**Kick-off: right-angle driven tool holder for BMT 55 lathe turrets**

Our customers turn parts on CNC lathes and want to drill and mill across them in the same set-up. We need a driven tool holder that bolts to one turret station, takes its rotation from the turret and turns a tool at right angles to that drive. Plan for 400 a year.

**The turret gives us:**
- a 55 mm pilot bore and M10 threads on 102 x 66 mm
- a 10 mm locating hole 32.5 mm across and 24 mm up from the pilot's centre
- a drive slot for a tang 8 x 18 mm, 11 mm long, ending 71 mm behind the mounting face
- up to 6,000 rpm and 44 Nm, in both directions; the control expects the tool to turn at drive speed
- coolant at 80 bar, 38 mm to the other side, 7.5 mm down
- no oil, air or hydraulics

**Tools** have ISO 26623 size 50 polygon shanks. Cutting puts up to 3 kN sideways on the socket's face. The taper should run true within 0.01 mm.

**Tool change** is by hand with a 10 mm hexagon key. The operator reaches only the end facing away from the turret. At 70 Nm the tool must be drawn in with at least 25 kN, in less than one turn, and stay clamped without the key. Engaging the key may take 80 N at most. Nothing may depend on the operator to free the spindle afterwards.

**Coolant:** at least 25 l/min, aimable at the tip of a tool standing out 100 mm. Everything works in spray and chips.

**Room and mass:**
- height 95 mm
- 180 mm out from the mounting face
- 165 mm along the tool axis, coolant outlet included
- tool axis 100 to 130 mm from the mounting face
- 12 kg at most, because it is lifted by hand

We are a precision machining firm: milling, turning, grinding, erosion, sheet metal, welding and printing in house, with suppliers for castings, forgings, mouldings, sintered parts, gears, heat treatment, coatings and catalogue parts.

**Design reasoning**

Two things compete for the same short spindle: a gear that turns the drive through 90°, and a clamp that pulls a hollow shank with 25 kN. I settle that first.

**Gear behind, clamp in front**

The control wants equal speeds, so the bevel pair is 1:1. With 22 teeth of module 2.5 the pitch diameter is 55 mm, which at 6,000 rpm runs at π x 0.055 x 100 = 17 m/s. That is fast for straight bevel teeth, so I take spiral ones at 35°. The mean pitch radius is 23.5 mm, so 44 Nm gives 44 / 0.0235 = 1.9 kN at the teeth.

The gear could sit on the tool side of the input axis or beyond it. On the tool side it would have to go round a spindle that is hollow for the clamp, 38 mm outside. The tooth roots at the gear's small end are only 33 mm across, so it cannot. Beyond the axis the spindle is solid and 22 mm thick, and the gear fits with two keys. Each key carries 44 / 0.011 / 2 = 2 kN on 14 x 2.5 mm, or 57 MPa if they share evenly; counting the two as one and a half, it is 76. Gear and pinion are 16MnCr5, cut on five axes and case-hardened. The pinion is one piece with the input shaft.

Two taper roller bearings carry the spindle back to back. The front one is 50 x 72 x 15 and takes feed thrust. A pair of 50 x 72 angular contact bearings, each 12 mm wide, would take 24 mm and push the nose out by 9. With bearing centres 83 mm apart and the tool face 19 mm ahead of the front one, 3 kN at the face puts 3 x 102 / 83 = 3.7 kN on the front bearing. The rear bearing, 20 x 47, sits in its own cover. The input shaft runs in a 25 x 52 taper bearing behind the pinion and a 20 x 37 angular contact bearing near the tang.

The housing is 85 mm high. Around the front cap's 74.2 mm bore that leaves 5.4 mm of wall, and I don't want less. The tool axis lies 116 mm from the mounting face, which leaves room for the coolant nozzle between flange and cap.

**Pull that stays when the key has gone**

A draw screw along the spindle is the simplest clamp, but its key would enter from the side, where nobody reaches. A spring stack is usually released by a cylinder, and the turret gives no oil or air; released by hand, it would need a cam as well. So a camshaft alone crosses the spindle radially, facing the free end, and works a drawbar through a window.

The drawbar's 35° cone spreads six claws into the groove inside the shank. I assume a 21 mm bore and a 24 mm groove there. To let the shank on, the claws must drop from radius 11.6 to below 10.5 mm. The eccentric's throw of 1.6 mm gives 3.2 mm of stroke, about 2.2 of it forward of the clamped position, and 2.2 x tan 35° = 1.5 mm. At the end of that stroke the drawbar's head bumps the tool 0.5 mm off its taper.

A plain eccentric holds by itself only near dead centre, and tools vary. So the last 75° of the cam is a separate flank with a throw of only 0.75 mm, which rises 0.9 mm. Friction acts at 8.5 mm on the flank and about 7.4 mm in the seats, so it holds down to a coefficient of 0.75 / 15.9 = 0.05. At a friction of 0.1, 70 Nm gives 70 / (0.73 + 1.59) = 30 kN. Freshly greased it may reach 35 kN, and I size the clamp for that. The drawbar's 12 mm stem then carries 35,000 / 113 = 310 MPa, and the two webs beside the window, about 107 mm² together, 330 MPa. Camshaft, drawbar and claws are hardened tool steel S7.

Is 25 kN enough? Even with the whole 3 kN at the tip of a 100 mm tool, the tool tips over the edge of its 50 mm flange only if the pull is under 300 Nm / 0.025 m = 12 kN.

**A key that lets go of the spindle**

The cam turns with the spindle, so the key must not reach it while running. An open hole in the housing would do for access, but would let chips in and grease out. I put a sprung actuator in the end cover. The key pushes it 9.5 mm inward, into the cam's socket, which also stops the spindle from turning. When the key leaves, the spring returns it to 2 mm clear of the spindle. Two dots show the operator where to stop the spindle, within 4°. The spring reaches about 39 N and the seal drags about 8 N, so the push is about 47 N.

**Keeping spray out and coolant aimed**

At the nose a stainless ring flings coolant off and forms a labyrinth with the front cap, which has a drain. Behind it a PTFE lip runs on 55 mm, at 17 m/s against its 25 m/s rating. Gears and bearings run in grease, topped up through two screws in the end cover.

Coolant goes through two straight 7 mm drillings to a ball nozzle, held by the head of an M6 screw. Its 3 mm bore passes 7.1 mm² x 126 m/s = 54 l/min without losses at 80 bar, and about 35 with a flow coefficient of 0.65.

**Making and building it**

At 400 a year dies and patterns would hardly pay, so apart from one spring the made parts start as bar. The housing is 34CrNiMo6, milled and turned on both axes, with ground seats. That asks for straight drillings and cutter radii in the corners. The ground shoulders on spindle and input shaft get 1 mm undercuts. Front cap, rear cover and cam retainer are 42CrMo4; end cover and guide plate are C45. Bearings, seals, shims, nuts, keys and screws are bought.

The order of assembly:
1. Plug the housing. Feed the input shaft in through its outer end, pinion last, then add the tang bearing, nut and seal.
2. Build the clamp into the spindle, with its front bearing.
3. Put the gear in from the rear and roll it into mesh. Lay a ground spacer in the front bearing's bore, and pass the spindle through the gear from the front.
4. Fit the rear cover, bearing and nut. Shims set preload and backlash; the spacer, behind the front bearing's outer ring, lines the cam up with the actuator.
5. Fit front cap and nose ring, then end cover, spring, actuator and guide plate, then nozzle and locating pin.

**Against the brief**

- Turret fit: met, with a 55 mm pilot, M10 screws on 102 x 66, pin at 32.5 and 24, tang 8 x 18 x 11 ending at 71, and coolant inlet at 38 and 7.5.
- Ratio: met, 22 to 22.
- 6,000 rpm and 44 Nm: met on seal speed and key pressure, 76 MPa where C45 yields above 300. The strength of the teeth has yet to be worked out. Heat in the greased bearings and the tooth contact are to be tested; the pair is smoothed but not lapped together.
- 3 kN: carried. I estimate 340 million turns for the front bearing with that load on an 80 mm tool, which is only about 940 hours at full speed. The brief names no life, so the buyer must say whether that is enough.
- Runout of 0.01 mm: to be tested. The polygon is ground within 0.005 mm of the bearing seats, and P5 lets the front bearing add 0.006, which the overhang makes 0.007 at the face, so 0.012 or more is possible and would miss. The polygon must be finished with the spindle running in its own bearings.
- Pull: 30 kN at the drawbar by calculation, but under 25 if friction exceeds 0.13, so a greasing interval must be set; to be tested at the tool. Staying clamped: missed, because friction alone holds the cam; how well it does is to be tested.
- Less than one turn: met, 200°. Push: 47 N estimated, to be tested. Spindle freed by itself: the spring still has 17 N at the end of its travel, against about 8 N of drag; to be tested among chips.
- Coolant: about 35 l/min, and 80 bar in the drillings; both to be tested. Aim at 100 mm: met, needing 28° of the 30° available. Below about 90 mm of tool the jet passes beside the axis.
- Spray and chips: to be tested.
- Size: met, at 85 high, 159.5 out and 148 along the tool axis. Tool axis: met, 116.
- Mass: about 10 kg, estimated from these sizes, against 12; to be weighed.

The weak spots are my own and stay open. Stress at the window's ends and the stem's root peaks near 1,100 MPa by estimate, for perhaps 100,000 clampings, so those places need polishing, which the model doesn't call for yet, and a fatigue test. The camshaft's bending at 35 kN and the actuator's hexagon at 70 Nm are still to be calculated. The clamp relies on friction above 0.05; below that the cam can turn back and let go of a tool at 6,000 rpm. Before release the camshaft needs a positive lock, which the model that follows doesn't have yet. It must catch at whatever angle a tool stops the cam, and open and close with the key's push alone. Its place in the spindle and the fineness of its steps have to be worked out, and so does its spring, for which the 47 N push leaves 33 of the 80 N. The tool's inner sizes must be checked against the standard before the claws are released for manufacture.

design.py (build123d, millimetres) builds the pieces and their assembly, and ends with product, the parts list, where each made piece names the folder of its shop programs. Its other words: bodies: what moves as one, the first standing still; joins: how the copies of a body hold; joints: a tree, each at 0 in the pose drawn; after: joints that move first; holds_by: the pair that keeps a setting, or hand, or load; stops: copies that meet at the end of a range; loops: pins that close a linkage; couples: gears, screws, belts and cables; followers: pushed along until they touch; springs: their two ends; order: each copy with the way it comes from, and how far; show: about six seconds of the product at work; stands: false if it is held, hung or bolted down; mounted: what a wall, door or bench holds; along: threaded on before the wire is fixed; bends: pressed aside as the other moves; part_of: the larger machine; yearly: how many are made in a year; spec: the ratings, loads, sizes and flows of such a product; turn: leaves its place by turning; tolerances: datums, sizes and fits that matter, by piece. Part 1 of 2:

FILE: design.py
"""Right-angle driven tool holder: BMT 55 turret, ISO 26623 size 50 polygon socket, cam clamp."""
from math import acos, asin, atan, cos, degrees, dist, log, pi, radians, sin, sqrt, tan

from build123d import *


# Housing: origin in the middle of the mounting face, input axis along y, spindle axis along x
HEIGHT, WIDTH, LENGTH, REACH = 85, 109, 156.5, 116  # REACH: mounting face to spindle axis
SIDE, TOP, END = WIDTH / 2, HEIGHT / 2, LENGTH - REACH
FLANGE_W, FLANGE_T, FLANGE_R, FLANGE_C = 118, 19, 3, 2.5
BACK_BEVEL, BACK_ANGLE, END_BEVEL, CORNER_C = 5, 15, 7.5, 2.5
RELIEF_X, RELIEF_Z, RELIEF_KNEE, RELIEF_ANGLE, RELIEF_R, KNEE_R = 41.5, 19.5, 40, 20, 4.5, 12
PILOT_D, PILOT_L, NECK_D, SHANK_L = 55, 32, 47, 59  # BMT 55 pilot
BOLT_PITCH, BOLT_HOLE = (102, 66), 11
PIN_AT, PIN_D, PIN_L, PIN_DEEP, PIN_SCREW_Y = (32.5, 24), 10, 24, 17, -12  # locating pin
INLET_AT, INLET_D, INLET_SEAT = (-38, -7.5), 7, (11, 1.15)  # coolant inlet
PORT_AT = (-12.5, -4)  # plugged side inlet for a coolant hose
PORT_DEEP, FEED_D, FEED_DEEP, BALL_GLAND = 22, 7, 17.5, (11, 5)  # cross drillings, and the O-ring's seat under the ball
BALL_AT, BALL_D, LOCK_AT, TUBE_D, TUBE_L, JET_D = (-61, -11), 12, (-53, -5.5), 7, 31, 3  # coolant nozzle
DOT_D, DOT_DEEP, DOT_R, RING_DOT_R, DOT_ANGLE = 4.5, 0.8, 43.5, 30.5, 46.5
ALIGN = 98  # turn that brings dot to dot, and the cam to the actuator
FIT, TIGHT = 0.04, 0.012  # play of running fits, off the shaft; interference of the roller bearings' seats
LEAD_R, LEAD_L, UNDERCUT = 0.3, 0.9, 1  # lead-in of a bore that takes a seal; half-round relief at a ground shoulder

# Bearings and seals: bore, outside, width, and for taper rollers the widths of cone and cup
FRONT_BEARING, REAR_BEARING = (50, 72, 15, 15, 12), (20, 47, 15.25, 14, 12)
PINION_BEARING, TANG_BEARING = (25, 52, 16.25, 15, 13), (20, 37, 9)
ROLLER, ROLLER_LEAN, ROLLER_TAPER = 0.115, 11, 2  # a roller's radius, as a share of outside less bore, and its angles
NOSE_SEAL, TANG_SEAL, END_CAP = (55, 65, 5), (18, 38, 7), (47, 7)
NUT, NUT_THREAD = (20, 32, 6), 8  # DIN 981 KM 4
GEAR_SHIM, PRELOAD_SHIM, PINION_SHIM = (22, 32, 0.5), (20, 28, 2), (42, 52, 1)  # ground to suit backlash and preload
SPACER = (63, 71.9, 1)  # behind the front cup, ground to suit so that the cam lines up with the actuator

FRONT_R, PINION_R, REAR_R = [(bearing[0] + TIGHT) / 2 for bearing in (FRONT_BEARING, PINION_BEARING, REAR_BEARING)]
TANG_SEAT_R = TANG_BEARING[0] / 2  # a push fit, as a thin precision ring asks

# Spiral bevel pair, measured from the point where the axes meet
MODULE, TEETH, SPIRAL, PRESSURE, BACKLASH, GEAR_D = 2.5, 22, 35, 20, 0.1, 57
CONE = MODULE * TEETH / sqrt(2)
TIP_ANGLE, FLANK_END, ROOT_ANGLE = 48.1, 41.8, 40.5
TOE, HEEL, GEAR_BACK, GEAR_HUB, PINION_BACK, PINION_HUB = 19.5, 31, 35, 34, 33, 32
KEY, KEYS, KEY_SHAFT, KEY_HUB = (14, 6, 6), 2, 3.5, 2.8  # DIN 6885 B; their flanks bear 76 MPa at 44 Nm

# Spindle, along its axis from the input axis
NOSE, RING_D, RING_FRONT, RING_BORE, CAP_D, CAP_FRONT = -59, 73, -61.5, 50.6, 76, -58.6
FRONT_SEAT, SEAT_END, WAIST_D, GEAR_BORE, INPUT_BORE = -31.5, -29, 38, 60, 58
COLLAR = FRONT_SEAT - SPACER[2] - FRONT_BEARING[2]
REAR_NUT = GEAR_BACK + PRELOAD_SHIM[2] + REAR_BEARING[3]
REAR_SEAT = REAR_NUT - REAR_BEARING[2]
SHOULDER, KEY_AT = TOE - GEAR_SHIM[2], TOE + KEY[0] / 2
POLYGON_D, GAUGE, POLYGON_E, POLYGON_TAPER, SOCKET_DEEP, MOUTH_D = 35, 2.8, 1.12, 1 / 20, 30.5, 38  # ISO 26623-2, size 50, gauged GAUGE below the face
FLOOR, LOBE_ANGLE = NOSE + SOCKET_DEEP, 82
INDEX_PIN, INDEX_HOLE, INDEX_DEEP, INDEX_R, INDEX_ANGLE = (4, 8), 3.98, 26, 15.3, LOBE_ANGLE + 120  # enters the slot in the tool's shank
BALANCE_X, BALANCE_Z, BALANCE_W = -15, 6, 12  # a flat that offsets the 100 g mm of the cam and its seats
RING_HUB, RING_SEAT, RING_PRESS, CAP_THREAD, CAP_GLAND = (60, -54.8), 54, 0.04, 74, (74.2, 2.7)
DRAIN_W, DRAIN_DEEP, DRAIN_ANGLE, GUTTER = 5, 3, 45, (64, 1.5)  # the cap's drain, which a hook spanner also takes
REAR_W, REAR_T, REAR_PITCH, REAR_BOSS = 64, 4, 51, (53, 62.5)

# The hollow of the tool's shank, as assumed for ISO 26623-1 size 50: bore, groove, depths of its 45 degree shoulder and its floor
TOOL_BORE, TOOL_GROOVE, TOOL_SHOULDER, TOOL_FLOOR, BUMP = 21, 24, 21.6, 10, 0.5

# Clamp, its claws drawn on a nominal tool's shoulder: the cam locks that tool 23 degrees on, with 52 degrees and 0.65 of lift to spare
CAM_X, THROW, OVER, TO_STOP = -7.5, 1.6, 10, 75  # the eccentric meets the window's end OVER degrees past each dead centre
CAM_RANGE = (-TO_STOP, 180 + 2 * OVER - TO_STOP)
JOURNAL_D, ECCENTRIC_D, TIP_D, RIM_D = 18, 14.8, 11.5, 13.6
FLANK_D, FLANK_THROW, FLANK_ANGLE = 17, 0.75, 127  # locking flank: it lifts 0.9 over the last 75 degrees, and locks itself down to a friction of 0.05
ECCENTRIC_AT, FLANK_AT = [(r * cos(radians(angle)), r * sin(radians(angle))) for r, angle in ((THROW, TO_STOP - OVER), (FLANK_THROW, FLANK_ANGLE))]
WINDOW_R, WALL_R = 7.5, 10.5  # the window's rear wall is hollow
WINDOW_X, WINDOW_PLAY = ECCENTRIC_AT[0], WINDOW_R - (ECCENTRIC_D - FIT) / 2
WINDOW_ENDS = (WINDOW_PLAY - FIT / 2 - THROW * sin(radians(OVER)), THROW - WINDOW_PLAY + 0.05)
DRAW_RANGE = (WINDOW_X - THROW, WINDOW_X + THROW)
CAM_END, CAM_SHOULDER, CAM_FLOOR, CAM_CHEEK, CAM_STEP, CAM_TIP, CAM_MOUTH = 17.7, 16.4, 11.5, 9.5, -12, -18, 12
TIP_R, CHEEK_R = 1.5, 0.8  # radii where the eccentric meets the small and the large journal
GREASE_D, OUTLET_D = 2, 1.5
RETAINER_SEAT, RETAINER_W, RETAINER_T, RETAINER_SCREW, TONGUE_W = CAM_SHOULDER + 0.1, 8.5, 2, 8, 4
BAR_D, BAR_FRONT, BAR_CHEEK, BAR_BACK, BAR_FLAT = 25, -21, -17.5, 12, CAM_CHEEK - 0.2
BAR_GLAND, BORE_END = (BAR_FRONT + BAR_CHEEK) / 2, BAR_BACK + 1.2
STEM_D, STEM_R, WEDGE_ANGLE, WEDGE_START, HEAD_D = 12, 3, 35, -36, 20.4
HEAD_FRONT = NOSE + TOOL_FLOOR - BUMP + DRAW_RANGE[1] - WINDOW_PLAY  # fully open, the head bumps the tool off its taper
SEGMENTS, SLIT, SLIT_R, KERF, FOOT_R, GRIP = 6, 2.5, 0.6, 0.3, 13.5, (9.8, 8)  # GRIP: the radii between which a claw lies on the wedge
CLAW_R, LEG_R = TOOL_GROOVE / 2 - 0.4, TOOL_BORE / 2 - 0.4
FOOT_BORE = STEM_D + 1  # the feet close and rock on each other, clear of the stem's root
STEP, LIP, KEEPER_D, KEEPER_PITCH, KEEPER_SLOT = -23.5, -26.2, 30, 0.75, (3, 1.2)
PIVOT, BAND, BAND_W = (12, (STEP + LIP) / 2), LIP - 1.6, 1.6

# End cover and actuator, measured outward from the spindle axis
COVER_D, COVER_FACE, COVER_PLAY = 60.2, 38, 0.15
COVER_SEAT, COVER_BACK = 35, 29.5
EAR_PITCH, EAR_D, EAR_BLEND, GREASE_AT = 49.5, 13, 2.5, (21, 15.5)
PLATE, PLATE_C, PLATE_PITCH, PAD_TOP, PLATE_TOP, LEDGE = (36, 28), 3.5, (26.5, 15.5), 40.5, 43.5, (1.3, 1.7)
BOSS_D, BOSS_END, SPRING_SEAT, PISTON_D, PISTON_BACK, PISTON_GLAND = 25, 19.6, 20.4, 18, 37.4, 39
BUTTON_D, HEX, HEX_DEEP = 17, 10, 6.5
NECK_TOP, SHAFT_D, GUIDE_D, POINT_D, POINT_L, TIP_HEX, HEX_L = 31.5, 13.5, 11.3, 9.2, 1.2, 9.8, 7  # the stem, which the cover's floor guides
ACTUATOR_TIP = WAIST_D / 2 + 2
PUSH = ACTUATOR_TIP - CAM_FLOOR
SPRING_D, WIRE = 17.2, 1.2

# Input shaft, along y from the spindle axis
PINION_SEAT = PINION_BACK + PINION_BEARING[2] + PINION_SHIM[2]
TANG_SEAT, SHANK_END = REACH + 31, REACH + SHANK_L
TANG_SHOULDER, TANG_NUT = TANG_SEAT - PRELOAD_SHIM[2], TANG_SEAT + TANG_BEARING[2]
CAVITY_D, CAVITY_END, THROAT_D, SEAL_FLOOR = 46, REACH + 22, 32, SHANK_END - TANG_SEAL[2] - 0.5
TANG_T, TANG_L, TANG_R, TANG_END, CENTRE_D = 8, 11, 1, SHANK_END + 12, 4  # BMT 55 drive tang

BOTTOM = (Align.CENTER, Align.CENTER, Align.MIN)
UNDER = (Align.CENTER, Align.CENTER, Align.MAX)
FLIP = Rot(180, 0, 0)


def up(z):
    return Pos(0, 0, z)


def chamfered(*points):
    """A line of (r, z) corners; a third number chamfers that corner."""
    line = []
    for k, (r, z, *c) in enumerate(points):
        if not c:
            line.append((r, z))
        for other in (points[k - 1], points[(k + 1) % len(points)]) if c else ():
            share = c[0] / dist((r, z), other[:2])
            line.append((r + (other[0] - r) * share, z + (other[1] - z) * share))
    return line


def gland(d, at, cord, squeeze=0.2):
    """An O-ring groove in a shaft of diameter d, z rising."""
    root, half = d / 2 - (1 - squeeze) * cord, cord * 2 / 3
    return [(d / 2, at - half), (root, at - half), (root, at + half), (d / 2, at + half)]


def lead_in(d, at, way=1):
    """The mouth of a bore that runs this way from it, z rising."""
    return [(d / 2 + LEAD_R, at), (d / 2, at + way * LEAD_L)][::way]


def nut_thread(seat, start):
    """M20 x 1 behind a bearing seat, with its relief."""
    r = NUT[0] / 2
    return [(seat, start - 1), (r - 0.8, start - 1), (r - 0.8, start + 1), (r, start + 1), (r, start + NUT_THREAD - 0.8), (r - 0.8, start + NUT_THREAD)]


def on_wedge(r):
    return r, WEDGE_START - (r - STEM_D / 2) / tan(radians(WEDGE_ANGLE))


def on_shoulder(r):
    return r, NOSE + TOOL_SHOULDER + TOOL_BORE / 2 - r


def on_lip(r):
    """The guide plate's conical stop, from which chips slide off."""
    return r, PLATE_TOP - 0.3 + BUTTON_D / 2 - r


def polygon_point(angle, depth, offset=0):
    """The three-lobed taper at this depth below the spindle's face."""
    t, turn = radians(angle), radians(angle + LOBE_ANGLE)
    reach = (POLYGON_D - (depth - GAUGE) * POLYGON_TAPER) / 2 + POLYGON_E * cos(3 * t) + offset
    lean = -3 * POLYGON_E * sin(3 * t)
    return reach * cos(turn) - lean * sin(turn), reach * sin(turn) + lean * cos(turn)


# Turned sections as (r, z), z rising
TOOTH_RIM = [(TOE * tan(radians(TIP_ANGLE)), TOE), (GEAR_D / 2, GEAR_D / 2 / tan(radians(TIP_ANGLE))), (GEAR_D / 2, CONE * sqrt(2) - GEAR_D / 2), (CONE * sqrt(2) - HEEL, HEEL)]
SHANK = chamfered((PILOT_D / 2, 0), (PILOT_D / 2, PILOT_L, 0.5), (NECK_D / 2, PILOT_L), (NECK_D / 2, SHANK_L, 0.5), (TANG_SEAL[1] / 2, SHANK_L))
GEAR_ROOM = [(COVER_D / 2 + 0.1, -END), (COVER_D / 2 + 0.1, 2.1 - COVER_SEAT), (INPUT_BORE / 2, 2.1 - COVER_SEAT), (INPUT_BORE / 2, PINION_BACK), *lead_in(PINION_BEARING[1], PINION_BACK),
             (PINION_BEARING[1] / 2, PINION_SEAT), (CAVITY_D / 2, PINION_SEAT)]
TANG_ROOM = [(THROAT_D / 2, TANG_SEAT), (TANG_BEARING[1] / 2, TANG_SEAT), *lead_in(TANG_BEARING[1], SEAL_FLOOR, -1), (TANG_SEAL[1] / 2, SEAL_FLOOR), *lead_in(TANG_SEAL[1], SHANK_END, -1)]
SPINDLE_ROOM = chamfered(*lead_in(CAP_GLAND[0], -SIDE), (CAP_GLAND[0] / 2, CAP_GLAND[1] - SIDE), (CAP_THREAD / 2, CAP_GLAND[1] - SIDE), (CAP_THREAD / 2, COLLAR), *lead_in(FRONT_BEARING[1], COLLAR),
                         (FRONT_BEARING[1] / 2, FRONT_SEAT), (GEAR_BORE / 2, FRONT_SEAT, 1.5), *lead_in(GEAR_BORE, SIDE, -1))
SPINDLE_OUT = chamfered((MOUTH_D / 2, NOSE), (RING_SEAT / 2, NOSE, 0.5), (RING_SEAT / 2, RING_HUB[1]), (NOSE_SEAL[0] / 2, RING_HUB[1] + 1.4), (NOSE_SEAL[0] / 2, COLLAR), (FRONT_R, COLLAR),
                        (FRONT_R, SEAT_END), (WAIST_D / 2, SEAT_END + (FRONT_BEARING[0] - WAIST_D) / 2), (WAIST_D / 2, SHOULDER, 0.5), (GEAR_SHIM[0] / 2, SHOULDER),
                        (GEAR_SHIM[0] / 2, GEAR_BACK - 0.3, 0.3), (REAR_R, GEAR_BACK - 0.3), *nut_thread(REAR_R, REAR_NUT))
SPINDLE_IN = [(MOUTH_D / 2, NOSE), (15.3, NOSE + 1.6), (15.3, FLOOR), (KEEPER_D / 2, FLOOR), (KEEPER_D / 2, STEP - 1.2), (KEEPER_D / 2 - 0.4, STEP - 1.2),
              (KEEPER_D / 2 - 0.4, STEP), *lead_in(BAR_D, STEP), (BAR_D / 2, BORE_END)]
SPINDLE_CORNERS, INPUT_CORNERS = [(FRONT_R, COLLAR), (GEAR_SHIM[0] / 2, SHOULDER)], [(PINION_R, PINION_BACK), (TANG_SEAT_R, TANG_SHOULDER)]  # undercut
GEAR_OUT = chamfered(*TOOTH_RIM, (GEAR_HUB / 2, HEEL, 1), (GEAR_HUB / 2, GEAR_BACK, 0.5), (GEAR_SHIM[0] / 2, GEAR_BACK))[:-1]
GEAR_IN = [(GEAR_SHIM[0] / 2 + 0.5, TOE), (GEAR_SHIM[0] / 2, TOE + 0.5), (GEAR_SHIM[0] / 2, GEAR_BACK)]
INPUT_OUT = chamfered(*TOOTH_RIM, (PINION_HUB / 2, HEEL, 1), (PINION_HUB / 2, PINION_BACK), (PINION_R, PINION_BACK), (PINION_R, PINION_SEAT - 1),
                      (PINION_BEARING[0] / 2 - 0.5, PINION_SEAT + 1), (PINION_BEARING[0] / 2 - 0.5, TANG_SHOULDER), (TANG_SEAT_R, TANG_SHOULDER),
                      *nut_thread(TANG_SEAT_R, TANG_NUT), (TANG_SEAL[0] / 2, TANG_NUT + NUT_THREAD + 0.2), (TANG_SEAL[0] / 2, TANG_END - 2.5), (TANG_SEAL[0] / 2 - 1, TANG_END))
RING_OUT = chamfered((RING_BORE / 2, RING_FRONT), (RING_D / 2, RING_FRONT + 0.6), (RING_D / 2, NOSE, 0.3), (RING_HUB[0] / 2, NOSE), (RING_HUB[0] / 2, RING_HUB[1], 0.3), (RING_SEAT / 2, RING_HUB[1]))[:-1]
RING_IN = [(RING_BORE / 2, RING_FRONT), (RING_BORE / 2, NOSE), ((RING_SEAT - RING_PRESS) / 2, NOSE), ((RING_SEAT - RING_PRESS) / 2, RING_HUB[1])]
CAP_BACK, SEAL_SEAT, DRAIN_FLOOR = COLLAR - 0.2, COLLAR - 1 - NOSE_SEAL[2], CAP_FRONT + DRAIN_DEEP
CAP_GROOVE = gland(CAP_THREAD, CAP_GLAND[1] - 1 - SIDE, 1.5, 0.27)  # 20 % in its bore
CAP_OUT = chamfered((RING_D / 2 - 1, CAP_FRONT), (RING_D / 2 - 1, -SIDE - 2), (CAP_D / 2, -SIDE - 2, 0.8), (CAP_D / 2, -SIDE), (CAP_THREAD / 2, -SIDE),
                    *CAP_GROOVE, (CAP_THREAD / 2, CAP_BACK - 0.7), (CAP_THREAD / 2 - 0.7, CAP_BACK))
CAP_IN = [(RING_HUB[0] / 2 + 0.4, CAP_FRONT), (RING_HUB[0] / 2 + 0.4, RING_HUB[1] + 0.5), (NOSE_SEAL[0] / 2 + 0.5, RING_HUB[1] + 0.5), (NOSE_SEAL[0] / 2 + 0.5, SEAL_SEAT),
          (NOSE_SEAL[1] / 2, SEAL_SEAT), *lead_in(NOSE_SEAL[1], CAP_BACK, -1)]  # labyrinth and seal seat
REAR_FRONT, REAR_GLAND, REAR_D = REAR_SEAT - 3.5, SIDE - 3, GEAR_BORE - 0.02
REAR_OUT = [(REAR_D / 2 - 0.6, REAR_FRONT), (REAR_D / 2, REAR_FRONT + 1.5), *gland(REAR_D, REAR_GLAND, 1.5), (REAR_D / 2, SIDE), (REAR_W / 2, SIDE), (REAR_W / 2, SIDE + REAR_T),
            (REAR_BOSS[0] / 2, SIDE + REAR_T), (REAR_BOSS[0] / 2, REAR_BOSS[1] - 0.5), (REAR_BOSS[0] / 2 - 0.5, REAR_BOSS[1])]
REAR_IN = [(20, REAR_FRONT), (20, REAR_SEAT), (REAR_BEARING[1] / 2, REAR_SEAT), *lead_in(REAR_BEARING[1], REAR_BOSS[1], -1)]
TIP_CORNER = ((TIP_D - FIT) / 2, CAM_STEP + TIP_R)
CAM_ROUNDS = [(FLANK_AT, (FLANK_D - FIT) / 2), (ECCENTRIC_AT, (ECCENTRIC_D - FIT) / 2)]
CAM_OUT = chamfered((0, CAM_TIP), ((TIP_D - FIT) / 2, CAM_TIP, 0.3), TIP_CORNER, ((JOURNAL_D - FIT) / 2, TIP_CORNER[1]),
                    ((JOURNAL_D - FIT) / 2, CAM_SHOULDER), (RIM_D / 2, CAM_SHOULDER), (RIM_D / 2, CAM_END))
CAM_IN = [(0, CAM_FLOOR), (HEX / 2 + 0.05, CAM_FLOOR), (HEX / 2 + 0.05, CAM_END - (CAM_MOUTH - HEX) / 2 + 0.05), (CAM_MOUTH / 2, CAM_END)]  # the countersink finds the actuator within 4 degrees
BAR_GROOVE, PISTON_GROOVE = gland(BAR_D - FIT, BAR_GLAND, 1.5, 0.17), gland(PISTON_D - FIT, PISTON_GLAND, 1.5, 0.17)  # a light squeeze: the actuator's seal drags 8 N against the spring's 17
BAR_OUT = chamfered((0, HEAD_FRONT), (HEAD_D / 2, HEAD_FRONT, 1), on_wedge(HEAD_D / 2), on_wedge(STEM_D / 2), (STEM_D / 2, BAR_FRONT), ((BAR_D - FIT) / 2, BAR_FRONT),
                    *BAR_GROOVE, ((BAR_D - FIT) / 2, BAR_BACK, 0.8), (0, BAR_BACK))
CLAW_END, FOOT_FRONT, FOOT_BACK = on_wedge(GRIP[0])[1], LIP + 0.2, STEP - 0.25
SEGMENT_OUT = [(CLAW_R - 1, CLAW_END), (CLAW_R, CLAW_END + 1), on_shoulder(CLAW_R), on_shoulder(LEG_R), (LEG_R, FOOT_FRONT), (FOOT_R, FOOT_FRONT), (FOOT_R, FOOT_BACK - 0.2), (FOOT_R - 0.2, FOOT_BACK)]
SEGMENT_IN = [*map(on_wedge, GRIP), (GRIP[1], WEDGE_START - 1), (FOOT_BORE / 2, BAND), (FOOT_BORE / 2, FOOT_FRONT), (FOOT_BORE / 2 + FOOT_BACK - FOOT_FRONT, FOOT_BACK)]
KEEPER_OUT = [(KEEPER_D / 2 - 0.5, FLOOR), (KEEPER_D / 2, FLOOR + 0.5), (KEEPER_D / 2, STEP - 1.9), (KEEPER_D / 2 - 0.5, STEP - 1.4), (KEEPER_D / 2 - 0.5, STEP)]
KEEPER_IN = [(CLAW_R + 0.1, FLOOR), (CLAW_R + 0.1, LIP), (FOOT_R + 0.15, LIP), (FOOT_R + 0.15, STEP)]
ACTUATOR_OUT = chamfered((0, ACTUATOR_TIP), (POINT_D / 2, ACTUATOR_TIP), (GUIDE_D / 2 - 0.05, ACTUATOR_TIP + POINT_L), (GUIDE_D / 2 - 0.05, NECK_TOP), (SHAFT_D / 2, NECK_TOP + 2),
                         (SHAFT_D / 2, PISTON_BACK), ((PISTON_D - FIT) / 2, PISTON_BACK), *PISTON_GROOVE, on_lip((PISTON_D - FIT) / 2), on_lip(BUTTON_D / 2 - 0.05), (BUTTON_D / 2 - 0.05, PLATE_TOP), (0, PLATE_TOP))
COVER_IN = chamfered((GUIDE_D / 2, BOSS_END), (GUIDE_D / 2, SPRING_SEAT, 0.3), (PISTON_D / 2, SPRING_SEAT), (PISTON_D / 2, PAD_TOP - 0.7), (PISTON_D / 2 + 0.4, PAD_TOP))
PLATE_IN = [(PISTON_D / 2 + 0.1, PAD_TOP), on_lip(PISTON_D / 2 + 0.1), on_lip(BUTTON_D / 2), (BUTTON_D / 2, PLATE_TOP)]
LOCK_HEAD, LOCK_SINK = 12, 8.4  # DIN 7991 M6
LOCK_PROUD = BALL_D / sqrt(2) + LOCK_HEAD / 2 + 0.3 - dist(BALL_AT, LOCK_AT)  # the head's cone bears on the ball

# Places on the housing, each with z along its axis
SPINDLE_AXIS = Pos(0, -REACH, 0) * Rot(0, 90, 0)
INPUT_AXIS = Pos(0, -REACH, 0) * Rot(-90, 0, 0)
END_AXIS = Pos(0, -REACH, 0) * Rot(90, 0, 0)
CAM_AXIS = Plane((0, 0, CAM_X), x_dir=(0, 0, 1), z_dir=(1, 0, 0)).location  # in the spindle
INDEX_AXIS = Rot(0, 0, INDEX_ANGLE) * Pos(INDEX_R, 0, NOSE + INDEX_DEEP) * Rot(0, 90, 0)  # in the spindle
GREASE_AXIS = Rot(0, 0, FLANK_ANGLE - 90) * Rot(90, 0, 0)  # in the camshaft
DOT_AT = (-REACH - DOT_R * cos(radians(DOT_ANGLE)), DOT_R * sin(radians(DOT_ANGLE)))
RING_DOT = (RING_DOT_R * cos(radians(DOT_ANGLE)), -RING_DOT_R * sin(radians(DOT_ANGLE)))
GREASE_HOLES = [(GREASE_AT[0], s * GREASE_AT[1]) for s in (1, -1)]


def corners(w, h, x=0):
    return [(x + a * w / 2, b * h / 2) for a in (-1, 1) for b in (-1, 1)]


def on_back(x, z):
    return Pos(x, 0, z) * Rot(-90, 0, 0)


def on_side(y, z, x=-SIDE):
    return Pos(x, y, z) * Rot(0, -90, 0)


def bored(*wall):
    """The room inside a turned wall."""
    with BuildPart() as hole:
        with BuildSketch(Plane.XZ):
            Polygon((0, wall[0][1]), *wall, (0, wall[-1][1]), align=None)
        revolve(axis=Axis.Z)
    return hole.part


def tapped(d, core, thread, depth):
    """A blind tapped hole below z = 0, with the drill's point."""
    with BuildPart() as hole:
        with BuildSketch(Plane.XZ):
            Polygon((0, 0), (0, -depth - core / 2 * tan(radians(20))), (core / 2, -depth), (core / 2, -thread), (d / 2, -thread), (d / 2, 0), align=None)
        revolve(axis=Axis.Z)
    return hole.part


def drilled(d, depth):
    with BuildPart() as hole:
        with BuildSketch(Plane.XZ):
            Polygon((0, 0), (0, -depth - d / 2 * tan(radians(20))), (d / 2, -depth), (d / 2, 0), align=None)
        revolve(axis=Axis.Z)
    return hole.part


def socket(flats, depth):
    """A broached hexagon, with its pilot hole."""
    with BuildPart() as hole:
        add(drilled(flats + 0.1, depth + 0.5))
        with BuildSketch():
            RegularPolygon(flats / 2, 6, major_radius=False)
        extrude(amount=-depth)
    return hole.part


# Tapped holes: thread, core, thread depth, drilled depth
EAR_TAP, REAR_TAP, LOCK_TAP = (6, 5, 9, 11), (5, 4.2, 9.5, 11.5), (6, 5, 8.6, 10.2)
PORT_TAP, M4_TAP = (8, 7, 11.5, PORT_DEEP), (4, 3.3, 6.5, 8)


def cover_outline(play=0):
    with BuildSketch() as outline:
        Circle(COVER_D / 2 + play)
        with Locations(*corners(EAR_PITCH, EAR_PITCH)):
            Circle(EAR_D / 2 + play)
        fillet([v for v in outline.vertices() if min(abs(v.X), abs(v.Y)) > 1 and abs(Vector(v).length - COVER_D / 2 - play) < 0.01], EAR_BLEND - play)
    return outline.sketch


def plate_outline():
    with BuildSketch() as outline:
        with Locations((CAM_X, 0)):
            Rectangle(*PLATE)
        chamfer(outline.vertices(), PLATE_C)
    return outline.sketch


def relief_outline():
    """Room for a mounting screw and its key, as (y, z)."""
    run_out = RELIEF_KNEE + (TOP + 3 - RELIEF_Z) / tan(radians(RELIEF_ANGLE))
    with BuildSketch() as outline:
        Polygon((-FLANGE_T, TOP + 3), (-run_out, TOP + 3), (-RELIEF_KNEE, RELIEF_Z), (-FLANGE_T, RELIEF_Z), align=None)
        knee, corner = outline.vertices().group_by(Axis.Y)[0].sort_by(Axis.X)
        fillet(corner, RELIEF_R)
        fillet(outline.vertices().sort_by_distance(knee)[0], KNEE_R)
    return outline.sketch


def make_housing():
    with BuildPart() as housing:
        with BuildSketch() as plan:
            Rectangle(WIDTH, LENGTH, align=(Align.CENTER, Align.MAX))
            Rectangle(FLANGE_W, FLANGE_T, align=(Align.CENTER, Align.MAX))
            chamfer(plan.vertices().group_by(Axis.Y)[0], CORNER_C)
            fillet([v for v in plan.vertices() if abs(v.Y + FLANGE_T) < 0.01 and abs(v.X) < SIDE + 0.01], FLANGE_R)
        extrude(amount=TOP, both=True)
        with BuildSketch(Plane.YZ):  # bevels at both ends
            Polygon((0, 0), (0, TOP - BACK_BEVEL * tan(radians(BACK_ANGLE))), (-BACK_BEVEL, TOP), (END_BEVEL - LENGTH, TOP), (-LENGTH, TOP - END_BEVEL), (-LENGTH, 0), align=None)
            mirror(about=Plane.XZ)
        extrude(amount=FLANGE_W, both=True, mode=Mode.INTERSECT)
        with BuildSketch(Plane.XZ) as flange:
            Rectangle(FLANGE_W, HEIGHT)
            chamfer(flange.vertices(), FLANGE_C)
        extrude(amount=LENGTH, mode=Mode.INTERSECT)
        with BuildSketch(Plane.YZ.offset(RELIEF_X), Plane.YZ.offset(-RELIEF_X - FLANGE_T)):
            add(relief_outline())
            mirror(about=Plane.XZ)
        extrude(amount=FLANGE_T, mode=Mode.SUBTRACT)
        with BuildSketch():
            Polygon((0, 0), *SHANK, (0, SHANK_L), align=None)
        revolve(axis=Axis.Y)
        add(INPUT_AXIS * bored(*GEAR_ROOM, (CAVITY_D / 2, CAVITY_END), (THROAT_D / 2, CAVITY_END), *TANG_ROOM), mode=Mode.SUBTRACT)
        add(SPINDLE_AXIS * bored(*SPINDLE_ROOM), mode=Mode.SUBTRACT)
        with BuildSketch(END_AXIS * Pos(0, 0, COVER_SEAT)):
            add(cover_outline(COVER_PLAY))
        extrude(amount=END - COVER_SEAT, mode=Mode.SUBTRACT)
        with Locations(*[END_AXIS * Pos(x, y, COVER_SEAT) for x, y in corners(EAR_PITCH, EAR_PITCH)]):
            add(tapped(*EAR_TAP), mode=Mode.SUBTRACT)
        with Locations(*[SPINDLE_AXIS * Pos(x, y, SIDE) for x, y in corners(REAR_PITCH, REAR_PITCH)]):
            add(tapped(*REAR_TAP), mode=Mode.SUBTRACT)
        with Locations(*[on_back(x, z) for x, z in corners(*BOLT_PITCH)]):
            Hole(BOLT_HOLE / 2, FLANGE_T + 1)
        with Locations(on_back(*PIN_AT)):
            Hole(PIN_D / 2, PIN_DEEP)
        with Locations((PIN_AT[0], PIN_SCREW_Y, TOP)):
            Hole(3, TOP - PIN_AT[1])
        with Locations(on_back(*INLET_AT)):  # coolant way
            add(drilled(INLET_D, 1 - BALL_AT[0]), mode=Mode.SUBTRACT)
            Hole(INLET_SEAT[0] / 2, INLET_SEAT[1])
        with Locations(on_side(*PORT_AT, -FLANGE_W / 2)):
            add(tapped(*PORT_TAP), mode=Mode.SUBTRACT)
        with Locations(on_side(*BALL_AT)):
            add(drilled(FEED_D, FEED_DEEP), mode=Mode.SUBTRACT)
            Hole(BALL_GLAND[0] / 2, BALL_GLAND[1])
            Sphere(BALL_D / 2, mode=Mode.SUBTRACT)
            Cone(BALL_D / 2 - 1, BALL_D / 2 + 1, 2, align=UNDER, mode=Mode.SUBTRACT)
        with Locations(on_side(*LOCK_AT)):
            add(tapped(*LOCK_TAP), mode=Mode.SUBTRACT)
            Cone(LOCK_SINK / 2 - 2, LOCK_SINK / 2, 2, align=UNDER, mode=Mode.SUBTRACT)
        with Locations(on_side(*DOT_AT)):
            Hole(DOT_D / 2, DOT_DEEP)
    return housing.part


def keyway_outline():
    with BuildSketch(Plane.YZ.offset(GEAR_SHIM[0] / 2 - KEY_SHAFT)) as outline:
        with Locations((0, KEY_AT)):
            SlotCenterToCenter(*KEY[:2], rotation=90)
    return outline.sketch


def make_spindle():
    with BuildPart() as spindle:
        with BuildSketch(Plane.XZ):
            Polygon(*SPINDLE_OUT, (0, SPINDLE_OUT[-1][1]), (0, BORE_END), *SPINDLE_IN[:0:-1], align=None)
            with Locations(*[(r, z + UNDERCUT / 2) for r, z in SPINDLE_CORNERS]):
                Circle(UNDERCUT / 2, mode=Mode.SUBTRACT)
        revolve(axis=Axis.Z)
        for depth in (0, SOCKET_DEEP):
            with BuildSketch(Plane.XY.offset(NOSE + depth)):
                with BuildLine():
                    Spline(*[polygon_point(angle, depth) for angle in range(0, 360, 10)], periodic=True)
                make_face()
        loft(ruled=True, mode=Mode.SUBTRACT)
        with Locations(INDEX_AXIS):
            Cylinder(INDEX_HOLE / 2, FRONT_R, align=BOTTOM, mode=Mode.SUBTRACT)
        with Locations(CAM_AXIS * up(WAIST_D / 2)):  # cam seats
            CounterBoreHole(TIP_D / 2, JOURNAL_D / 2, WAIST_D / 2 - CAM_STEP + 0.2)
        with Locations((RETAINER_SEAT, 0, CAM_X)):  # seat of the cam retainer
            Box(WAIST_D, RETAINER_W, WAIST_D, align=(Align.MIN, Align.CENTER, Align.MIN), mode=Mode.SUBTRACT)
        with Locations(Pos(RETAINER_SEAT, 0, RETAINER_SCREW) * Rot(0, 90, 0)):
            Hole(1.5, RETAINER_SEAT)
        with BuildSketch(Plane.XZ):
            with Locations((BALANCE_X, BALANCE_Z)):
                RectangleRounded(WAIST_D, BALANCE_W, 1, align=(Align.MAX, Align.CENTER))
        extrude(amount=WAIST_D, both=True, mode=Mode.SUBTRACT)
        for turn in PolarLocations(0, KEYS):
            add(turn * extrude(keyway_outline(), WAIST_D / 2, mode=Mode.PRIVATE), mode=Mode.SUBTRACT)
    return spindle.part


def tooth_gap(hand):
    """One gap: spherical involute flanks along a logarithmic spiral."""
    base = asin(cos(atan(tan(radians(PRESSURE)) / cos(radians(SPIRAL)))) / sqrt(2))

    def involute(cone):
        return acos(cos(cone) / cos(base)) / sin(base) - acos(tan(base) / tan(cone))

    def point(z, angle, side):
        cone = radians(angle)
        half = pi / (2 * TEETH) + BACKLASH / (2 * MODULE * TEETH) + involute(cone) - involute(pi / 4)
        turn = side * half + hand * sqrt(2) * tan(radians(SPIRAL)) * log(z / cos(cone) / ((CONE + TOE * sqrt(2)) / 2))
        return z * tan(cone) * cos(turn), z * tan(cone) * sin(turn)

    flank = [FLANK_END + k * (TIP_ANGLE + 0.7 - FLANK_END) / 4 for k in range(5)]
    section = [*[(angle, 1) for angle in flank[::-1]], (ROOT_ANGLE + 0.3, 0.62), (ROOT_ANGLE, 0), (ROOT_ANGLE + 0.3, -0.62), *[(angle, -1) for angle in flank]]
    steps = [0, 2, 4, 6, 7.6, 8.8, 9.4, 10, 11.2, 12.8, 14.8, 16.8, 18.8]
    with BuildPart() as gap:
        for z in range(19, 32, 3):
            with BuildSketch(Plane.XY.offset(z)):
                with BuildLine():
                    add(Edge.make_spline([Vector(point(z, *spot)) for spot in section], parameters=steps))
                    Line(point(z, *section[0]), point(z, *section[-1]))
                make_face()
        loft()
    return gap.part


def make_spindle_gear():
    with BuildPart() as gear:
        with BuildSketch(Plane.XZ):
            Polygon(*GEAR_OUT, *GEAR_IN[::-1], align=None)
        revolve(axis=Axis.Z)
        gap = tooth_gap(-1)
        with PolarLocations(0, TEETH):
            add(gap, mode=Mode.SUBTRACT)
        Box(GEAR_SHIM[0] + 2 * KEY_HUB, KEY[1], GEAR_BACK, align=BOTTOM, mode=Mode.SUBTRACT)
    return gear.part


def make_input_shaft():
    with BuildPart() as shaft:
        with BuildSketch(Plane.XZ):
            Polygon((0, TOE), *INPUT_OUT, (CENTRE_D / 2, TANG_END), (0, TANG_END - CENTRE_D / 2 * sqrt(3)), align=None)
            with Locations(*[(r, z + UNDERCUT / 2) for r, z in INPUT_CORNERS]):
                Circle(UNDERCUT / 2, mode=Mode.SUBTRACT)
        revolve(axis=Axis.Z)
        gap = tooth_gap(1)
        with PolarLocations(0, TEETH):
            add(gap, mode=Mode.SUBTRACT)
        with BuildSketch(Plane.YZ):  # flats of the drive tang
            with Locations(*[(side * (TANG_T / 2 + TANG_L), TANG_END) for side in (1, -1)]):
                RectangleRounded(2 * TANG_L, 2 * TANG_L, TANG_R)
        extrude(amount=NECK_D, both=True, mode=Mode.SUBTRACT)
    return shaft.part


def make_nose_ring():
    with BuildPart() as ring:
        with BuildSketch(Plane.XZ):
            Polygon(*RING_OUT, *RING_IN[:0:-1], align=None)
        revolve(axis=Axis.Z)
        with Locations((*RING_DOT, RING_FRONT)):
            Cylinder(DOT_D / 2, DOT_DEEP, align=BOTTOM, mode=Mode.SUBTRACT)
    return ring.part


def make_front_cap():
    with BuildPart() as cap:
        with BuildSketch(Plane.XZ):
            Polygon(*CAP_OUT, *CAP_IN[::-1], align=None)
        revolve(axis=Axis.Z)
        with Locations(Rot(0, 0, DRAIN_ANGLE) * up(DRAIN_FLOOR)):  # gutter and drain of the labyrinth
            Cylinder(GUTTER[0] / 2, GUTTER[1], align=UNDER, mode=Mode.SUBTRACT)
            Box(CAP_D, DRAIN_W, DRAIN_DEEP, align=(Align.MIN, Align.CENTER, Align.MAX), mode=Mode.SUBTRACT)
    return cap.part


def rear_outline():
    with BuildSketch() as outline:
        RectangleRounded(REAR_W, REAR_W, (REAR_W - REAR_PITCH) / 2)
    return outline.sketch


def make_rear_cover():  # carries the rear bearing
    with BuildPart() as cover:
        with BuildSketch(Plane.XZ):
            Polygon(*REAR_OUT, *REAR_IN[::-1], align=None)
        revolve(axis=Axis.Z)
        with BuildSketch(Plane.XY.offset(SIDE)):
            add(rear_outline())
            Circle(REAR_BEARING[1] / 2, mode=Mode.SUBTRACT)
        extrude(amount=REAR_T)
        with Locations(*[(x, y, SIDE + REAR_T) for x, y in corners(REAR_PITCH, REAR_PITCH)]):
            CounterSinkHole(2.75, 5.6, REAR_T, 90)
    return cover.part


def make_end_cover():
    with BuildPart() as cover:
        with BuildSketch(Plane.XY.offset(COVER_SEAT)):
            add(cover_outline())
        extrude(amount=COVER_FACE - COVER_SEAT)
        with BuildSketch(Plane.XY.offset(COVER_FACE)):
            add(plate_outline())
        extrude(amount=PAD_TOP - COVER_FACE)
        with Locations((0, 0, COVER_BACK)):
            Cylinder((INPUT_BORE - FIT) / 2, COVER_SEAT - COVER_BACK, align=BOTTOM)
        chamfer(cover.edges().group_by(Axis.Z)[0], 0.5)
        with Locations((CAM_X, 0, BOSS_END)):
            Cylinder(BOSS_D / 2, COVER_BACK - BOSS_END, align=BOTTOM)
        add(Pos(CAM_X, 0) * bored(*COVER_IN), mode=Mode.SUBTRACT)
        with Locations(*corners(EAR_PITCH, EAR_PITCH)):
            Hole(3.3)
        with Locations(*GREASE_HOLES):
            Hole(2)
        with Locations(*[(x, y, PAD_TOP) for x, y in corners(*PLATE_PITCH, CAM_X)]):
            add(tapped(*M4_TAP), mode=Mode.SUBTRACT)
    return cover.part


def make_guide_plate():
    with BuildPart() as plate:
        with BuildSketch(Plane.XY.offset(PAD_TOP)):
            add(plate_outline())
        extrude(amount=PLATE_TOP - PAD_TOP)
        with Locations(*[(CAM_X, side * PLATE[1] / 2, PLATE_TOP) for side in (1, -1)]):
            Box(PLATE[0], 2 * LEDGE[0], LEDGE[1], align=UNDER, mode=Mode.SUBTRACT)
        add(Pos(CAM_X, 0) * bored(*PLATE_IN), mode=Mode.SUBTRACT)
        with Locations(*[(x, y, PLATE_TOP) for x, y in corners(*PLATE_PITCH, CAM_X)]):
            CounterSinkHole(2.25, 4.5, PLATE_TOP - PAD_TOP, 90)
    return plate.part


def make_actuator():
    with BuildPart() as actuator:
        with BuildSketch(Plane.XZ):
            Polygon(*ACTUATOR_OUT, align=None)
        revolve(axis=Axis.Z)
        with BuildSketch(Plane.XY.offset(ACTUATOR_TIP)):  # enters the camshaft
            Circle(SHAFT_D)
            RegularPolygon(TIP_HEX / 2, 6, major_radius=False, mode=Mode.SUBTRACT)
        extrude(amount=HEX_L, mode=Mode.SUBTRACT)
        add(up(PLATE_TOP) * socket(HEX, HEX_DEEP), mode=Mode.SUBTRACT)
    return actuator.part


def make_camshaft():
    with BuildPart() as cam:
        with BuildSketch(Plane.XZ) as section:
            Polygon(*CAM_OUT, *CAM_IN[::-1], align=None)
            fillet(section.vertices().sort_by_distance(TIP_CORNER)[0], TIP_R)
        revolve(axis=Axis.Z)
        for centre, r in CAM_ROUNDS:  # the locking flank, and the eccentric whose top it cuts back
            with BuildSketch(Pos(centre) * Rot(90, 0, 0)):
                with Locations((r, CAM_CHEEK)):
                    RectangleRounded(JOURNAL_D, CAM_CHEEK - CAM_TIP, CHEEK_R, align=(Align.MIN, Align.MAX))
            revolve(axis=Axis(centre, (0, 0, 1)), mode=Mode.SUBTRACT)
        with BuildSketch(Plane.XY.offset(CAM_FLOOR + 0.5)):
            RegularPolygon(HEX / 2, 6, major_radius=False)
        extrude(amount=HEX_DEEP, mode=Mode.SUBTRACT)
        add(up(CAM_FLOOR) * drilled(GREASE_D, CAM_FLOOR + GREASE_D), mode=Mode.SUBTRACT)  # grease way to the window, where bending is least
        with Locations(GREASE_AXIS):
            Cylinder(OUTLET_D / 2, ECCENTRIC_D, align=BOTTOM, mode=Mode.SUBTRACT)
    return cam.part


def retainer_outline():
    """In the camshaft's plane: x runs back along the spindle."""
    with BuildSketch() as outline:
        with Locations((JOURNAL_D / 2 + 2, 0)):
            Rectangle(SHOULDER - 0.3 - CAM_X - JOURNAL_D / 2 - 2, RETAINER_W - 0.1, align=(Align.MIN, Align.CENTER))
        with Locations((RIM_D / 2 + 0.2, 0)):  # the tongue lies over the camshaft's shoulder
            SlotOverall(10, TONGUE_W, align=(Align.MIN, Align.CENTER))
        fillet([v for v in outline.vertices().group_by(Axis.X)[-2] if abs(v.Y) < TONGUE_W], 1.6)
    return outline.sketch


def make_cam_retainer():
    with BuildPart() as retainer:
        add(extrude(retainer_outline(), RETAINER_T, mode=Mode.PRIVATE))
        with Locations((RETAINER_SCREW - CAM_X, 0, RETAINER_T)):
            CounterSinkHole(1.7, 3.4, RETAINER_T, 90)
    return retainer.part


def window_outline():
    """In the camshaft's plane: the path of the eccentric's centre, grown by its radius."""
    ends = [(WINDOW_X, y) for y in WINDOW_ENDS]
    with BuildSketch() as outline:
        with BuildLine():
            RadiusArc(*ends, WINDOW_R - WALL_R)
            Line(*ends)
        make_face()
        offset(amount=WINDOW_R)
    return outline.sketch


def make_drawbar():  # one piece with its wedge
    with BuildPart() as bar:
        with BuildSketch(Plane.XZ) as section:
            Polygon(*BAR_OUT, align=None)
            fillet(section.vertices().filter_by_position(Axis.X, STEM_D / 2 - 0.1, STEM_D / 2 + 0.1), STEM_R)
        revolve(axis=Axis.Z)
        with BuildSketch(CAM_AXIS):
            add(window_outline())
        extrude(amount=BAR_D, both=True, mode=Mode.SUBTRACT)
        with BuildSketch(CAM_AXIS * up(BAR_FLAT - CHEEK_R)):  # chamfers: one clears the radius at the large journal, the other keeps the pull centred
            add(window_outline())
        mouth = extrude(amount=2 * CHEEK_R, taper=-45, mode=Mode.SUBTRACT)
        mirror(mouth, about=Plane.YZ, mode=Mode.SUBTRACT)
        with Locations((0, 0, BAR_CHEEK)), PolarLocations(BAR_FLAT, 2):  # flats: one clears the large journal, the other balances it
            Box(BAR_D, BAR_D, BAR_BACK - BAR_CHEEK, align=(Align.MIN, Align.CENTER, Align.MIN), mode=Mode.SUBTRACT)
    return bar.part


def make_segment():  # a sixth of a turned and slit ring
    with BuildPart() as segment:
        with BuildSketch(Plane.XZ.rotated((0, 0, -180 / SEGMENTS))):
            Polygon(*SEGMENT_OUT, *SEGMENT_IN[::-1], align=None)
            with Locations((LEG_R + 0.1, BAND)):  # round groove of the O-ring
                Circle(BAND_W / 2, mode=Mode.SUBTRACT)
        revolve(axis=Axis.Z, revolution_arc=360 / SEGMENTS)
        with Locations(*[Rot(0, 0, side * 180 / SEGMENTS) for side in (1, -1)]):
            Box(KEEPER_D, KERF, -NOSE, align=UNDER, mode=Mode.SUBTRACT)
        for side in (1, -1):  # room for the claws to close
            with BuildSketch(Plane.YZ.rotated((0, 0, side * 180 / SEGMENTS))):
                with Locations((0, FOOT_FRONT)):
                    RectangleRounded(SLIT, -NOSE, SLIT_R, align=(Align.CENTER, Align.MAX))
            extrude(amount=KEEPER_D, mode=Mode.SUBTRACT)
    return segment.part


def make_retainer_ring():
    with BuildPart() as ring:
        with BuildSketch(Plane.XZ):
            Polygon(*KEEPER_OUT, *KEEPER_IN[::-1], align=None)
        revolve(axis=Axis.Z)
        with Locations((0, 0, FLOOR)):
            Box(2 * KEEPER_D, *KEEPER_SLOT, align=BOTTOM, mode=Mode.SUBTRACT)
    return ring.part


def make_nozzle():
    with BuildPart() as nozzle:
        Sphere(BALL_D / 2)
        Cylinder(TUBE_D / 2, TUBE_L, align=BOTTOM)
        chamfer(nozzle.edges().group_by(Axis.Z)[-1], 0.3)
        Hole(JET_D / 2)
    return nozzle.part


def make_tube(bore, outside, width):
    """Shims, the spacer, and the spring's room."""
    with BuildPart() as tube:
        Cylinder(outside / 2, width, align=BOTTOM)
        Hole(bore / 2)
    return tube.part


def make_spacer():
    return make_tube(*SPACER)


def on_race(size, z, side):
    """A point of the cup's raceway (1), the cone's (-1), or between them; z counts from the cup's back."""
    bore, outside, width = size[:3]
    return (bore + outside) / 4 + 0.06 + side * 1.02 * ROLLER * (outside - bore) + (z - width / 2) * tan(radians(ROLLER_LEAN + side * ROLLER_TAPER)), z


def make_cup(size):
    r, width = size[1] / 2, size[4]
    with BuildPart() as cup:
        with BuildSketch(Plane.XZ):
            Polygon(*chamfered(on_race(size, 0, 1), (r, 0, 0.6), (r, width), on_race(size, width, 1)), align=None)
        revolve(axis=Axis.Z)
    return cup.part


def make_cone(size):  # rollers and cage are drawn as one with it
    bore, outside, width, cone_width, _ = size
    mean, roller, length = (bore + outside) / 4, ROLLER * (outside - bore), 0.6 * width
    low, high = on_race(size, 0.2 * width, -0.9), on_race(size, 0.85 * width, -0.9)
    flare = length / 2 * tan(radians(ROLLER_TAPER))
    with BuildPart() as cone:
        with BuildSketch(Plane.XZ):
            Polygon(*chamfered((bore / 2, width - cone_width), (low[0] + 0.7, width - cone_width), (low[0] + 0.7, low[1]), low, high, (high[0] + 2, high[1]), (high[0] + 2, width), (bore / 2, width, 0.6)), align=None)
            Polygon(*[on_race(size, share * width, side) for share, side in ((0.12, 0.25), (0.12, 0.5), (0.88, 0.5), (0.88, 0.25))], align=None)  # the cage
        revolve(axis=Axis.Z)
        with Locations((0, 0, width / 2)), PolarLocations(mean, int(2.6 * mean / roller)):
            Cone(roller - flare, roller + flare, length, rotation=(0, ROLLER_LEAN, 0))
    return cone.part


def make_outer_ring(bore, outside, width):
    mean, ball = (bore + outside) / 4, 0.29 * (outside - bore)
    with BuildPart() as ring:
        with BuildSketch(Plane.XZ):  # a high shoulder at the back, relieved at the front
            Polygon(*chamfered((mean + 0.2 * ball, 0), (outside / 2, 0, 0.06 * width), (outside / 2, width, 0.3), (mean + 0.47 * ball, width), (mean + 0.47 * ball, width / 2), (mean + 0.2 * ball, width / 2)), align=None)
            with Locations((mean, width / 2)):
                Circle(0.51 * ball, mode=Mode.SUBTRACT)
        revolve(axis=Axis.Z)
    return ring.part


def make_inner_ring(bore, outside, width):  # balls and cage are drawn as one with it
    mean, ball = (bore + outside) / 4, 0.29 * (outside - bore)
    with BuildPart() as ring:
        with BuildSketch(Plane.XZ):
            Polygon(*chamfered((bore / 2, 0, 0.06 * width), (mean - 0.3 * ball, 0), (mean - 0.3 * ball, width), (bore / 2, width, 0.06 * width)), align=None)
            with Locations((mean, width / 2)):  # the cage
                Rectangle(0.24 * ball, 0.86 * width)
        revolve(axis=Axis.Z)
        with Locations((0, 0, width / 2)), PolarLocations(mean, int(5 * mean / ball)):
            Sphere(ball / 2)
    return ring.part


def make_shaft_seal(bore, outside, width):
    section = [(0.93, 0), (1, 0.1), (1, 1), (0.72, 1), (0.72, 0.28), (0.35, 0.28), (0.35, 0.95), (0.2, 0.95), (0, 0.75), (0, 0.68), (0.2, 0.28), (0.2, 0)]
    with BuildPart() as seal:
        with BuildSketch(Plane.XZ):
            Polygon(*[((bore + a * (outside - bore)) / 2, b * width) for a, b in section], align=None)
        revolve(axis=Axis.Z)
    return seal.part


def make_end_cap():
    with BuildPart() as cap:
        Cylinder(END_CAP[0] / 2, END_CAP[1], align=UNDER)
        with Locations((0, 0, -1.5)):
            Cylinder(END_CAP[0] / 2 - 2, END_CAP[1], align=UNDER, mode=Mode.SUBTRACT)
    return cap.part


def make_lock_nut():
    with BuildPart() as nut:
        Cylinder(NUT[1] / 2, NUT[2], align=BOTTOM)
        Cone(13, 13 + NUT[2] * sqrt(3), NUT[2], align=BOTTOM, mode=Mode.INTERSECT)
        Hole(NUT[0] / 2)
        with PolarLocations(NUT[1] / 2, 4):
            Box(4, 4, NUT[2], align=BOTTOM, mode=Mode.SUBTRACT)
    return nut.part


def make_key():
    with BuildPart() as key:
        Box(*KEY, align=BOTTOM)
    return key.part


def make_pin(d, length):
    with BuildPart() as pin:
        Cylinder(d / 2, length, align=BOTTOM)
        chamfer(pin.edges().filter_by(GeomType.CIRCLE), 0.08 * d)
    return pin.part


def make_diamond_pin():  # it only squares the holder, which the pilot centres
    with BuildPart() as pin:
        add(make_pin(PIN_D, PIN_L))
        with BuildSketch(Plane.XY.offset(PIN_DEEP)):
            Circle(PIN_D)
            Polygon((0.38 * PIN_D, 0), (0, 0.72 * PIN_D), (-0.38 * PIN_D, 0), (0, -0.72 * PIN_D), mode=Mode.SUBTRACT)
        extrude(amount=PIN_L, mode=Mode.SUBTRACT)
    return pin.part


def make_o_ring(bore, cord):
    with BuildPart() as ring:
        Torus((bore + cord) / 2, cord / 2)
    return ring.part

def make_screw(kind, d, length, key):
    r = d / 2
    head = {"cap": [(0.8 * d, 0), (0.8 * d, 0.9 * d), (0.7 * d, d)], "set": [(r, 0)], "flat": [(r, -0.62 * d), (1.12 * d, 0)], "low flat": [(r, -r - 0.3), (d, -0.3), (d, 0)],
            "button": [(0.75 * d + 0.75, 0), (0.75 * d + 0.75, 0.08 * d)]}[kind]
    top = 0.55 * d if kind == "button" else head[-1][1]
    with BuildPart() as screw:
        with BuildSketch(Plane.XZ):
            with BuildLine():
                Polyline((0, top), (0, -length), (0.78 * r, -length), (r, 0.22 * r - length), *([(r, 0)] if kind in ("cap", "button") else []), *head)
                crown = RadiusArc(head[-1], (0.42 * d, top), -d) @ 1 if kind == "button" else head[-1]
                Line(crown, (0, top))
            make_face()
        revolve(axis=Axis.Z)
        with BuildSketch(Plane.XY.offset(top)):
            RegularPolygon(key / 2, 6, major_radius=False)
        extrude(amount=-0.6 * key, mode=Mode.SUBTRACT)
    return screw.part


BASE = Pos(0, 0, TOP)
FIXED, INPUT, OUTER = BASE * SPINDLE_AXIS, BASE * INPUT_AXIS, BASE * END_AXIS
SPINDLE, PINION = FIXED * Rot(0, 0, ALIGN - 90), INPUT * Rot(0, 0, 90 - ALIGN)
CAM, BUTTON, NOZZLE = SPINDLE * CAM_AXIS, OUTER * Pos(CAM_X, 0, 0), BASE * on_side(*BALL_AT)
CLAWS = [SPINDLE * Rot(0, 0, k * 360 / SEGMENTS) for k in range(SEGMENTS)]
KEY_SEATS = [SPINDLE * Rot(0, 0, k * 360 / KEYS) * Pos(GEAR_SHIM[0] / 2 - KEY_SHAFT, 0, KEY_AT) * Rot(0, 90, 0) for k in range(KEYS)]


if __name__ == "__main__":
    segment, key, nut, shim = make_segment(), make_key(), make_lock_nut(), make_tube(*PRELOAD_SHIM)
    m4, m5 = make_screw("flat", 4, 8, 2.5), make_screw("flat", 5, 12, 3)
    front_seat, pinion_seat = FIXED * up(FRONT_SEAT - SPACER[2]) * FLIP, INPUT * up(PINION_SEAT - PINION_SHIM[2]) * FLIP
    assembly = Compound(children=[
        BASE * make_housing(),  # Housing-1
        *[BASE * on_back(x, z) * up(-FLANGE_T) * FLIP * make_screw("cap", 10, 35, 8) for x, z in corners(*BOLT_PITCH)],  # Mounting screw
        BASE * on_back(*PIN_AT) * up(-PIN_DEEP) * Rot(0, 0, -degrees(atan(PIN_AT[1] / PIN_AT[0]))) * make_diamond_pin(),  # Locating pin-1
        Pos(PIN_AT[0], PIN_SCREW_Y, TOP + PIN_AT[1] + PIN_D / 2 + 12) * make_screw("set", 6, 12, 3),  # Pin screw-1
        BASE * on_back(*INLET_AT) * up(0.75 - INLET_SEAT[1]) * make_o_ring(8, 1.5),  # Inlet O-ring-1
        BASE * on_side(*PORT_AT, 1.5 - FLANGE_W / 2) * make_screw("set", 8, 8, 4),  # Coolant plug-1
        NOZZLE * up(0.7 - BALL_GLAND[1]) * make_o_ring(8, 1.5),  # Nozzle O-ring-1
        NOZZLE * make_nozzle(),  # Nozzle-1
        BASE * on_side(*LOCK_AT) * up(LOCK_PROUD) * make_screw("low flat", 6, 12, 4),  # Nozzle lock screw-1
        PINION * make_input_shaft(),  # Input shaft-1
        INPUT * up(PINION_SEAT) * FLIP * make_tube(*PINION_SHIM),  # Pinion shim-1
        pinion_seat * make_cup(PINION_BEARING),  # Pinion bearing outer ring-1
        pinion_seat * make_cone(PINION_BEARING),  # Pinion bearing inner ring-1
        INPUT * up(TANG_SHOULDER) * shim,  # Preload shim-1
        INPUT * up(TANG_SEAT) * make_outer_ring(*TANG_BEARING),  # Tang bearing outer ring-1
        INPUT * up(TANG_SEAT) * make_inner_ring(*TANG_BEARING),  # Tang bearing inner ring-1
        INPUT * up(TANG_NUT) * nut,  # Lock nut-1
        INPUT * up(SHANK_END - 0.5) * FLIP * make_shaft_seal(*TANG_SEAL),  # Tang seal-1
        SPINDLE * make_spindle(),  # Spindle-1
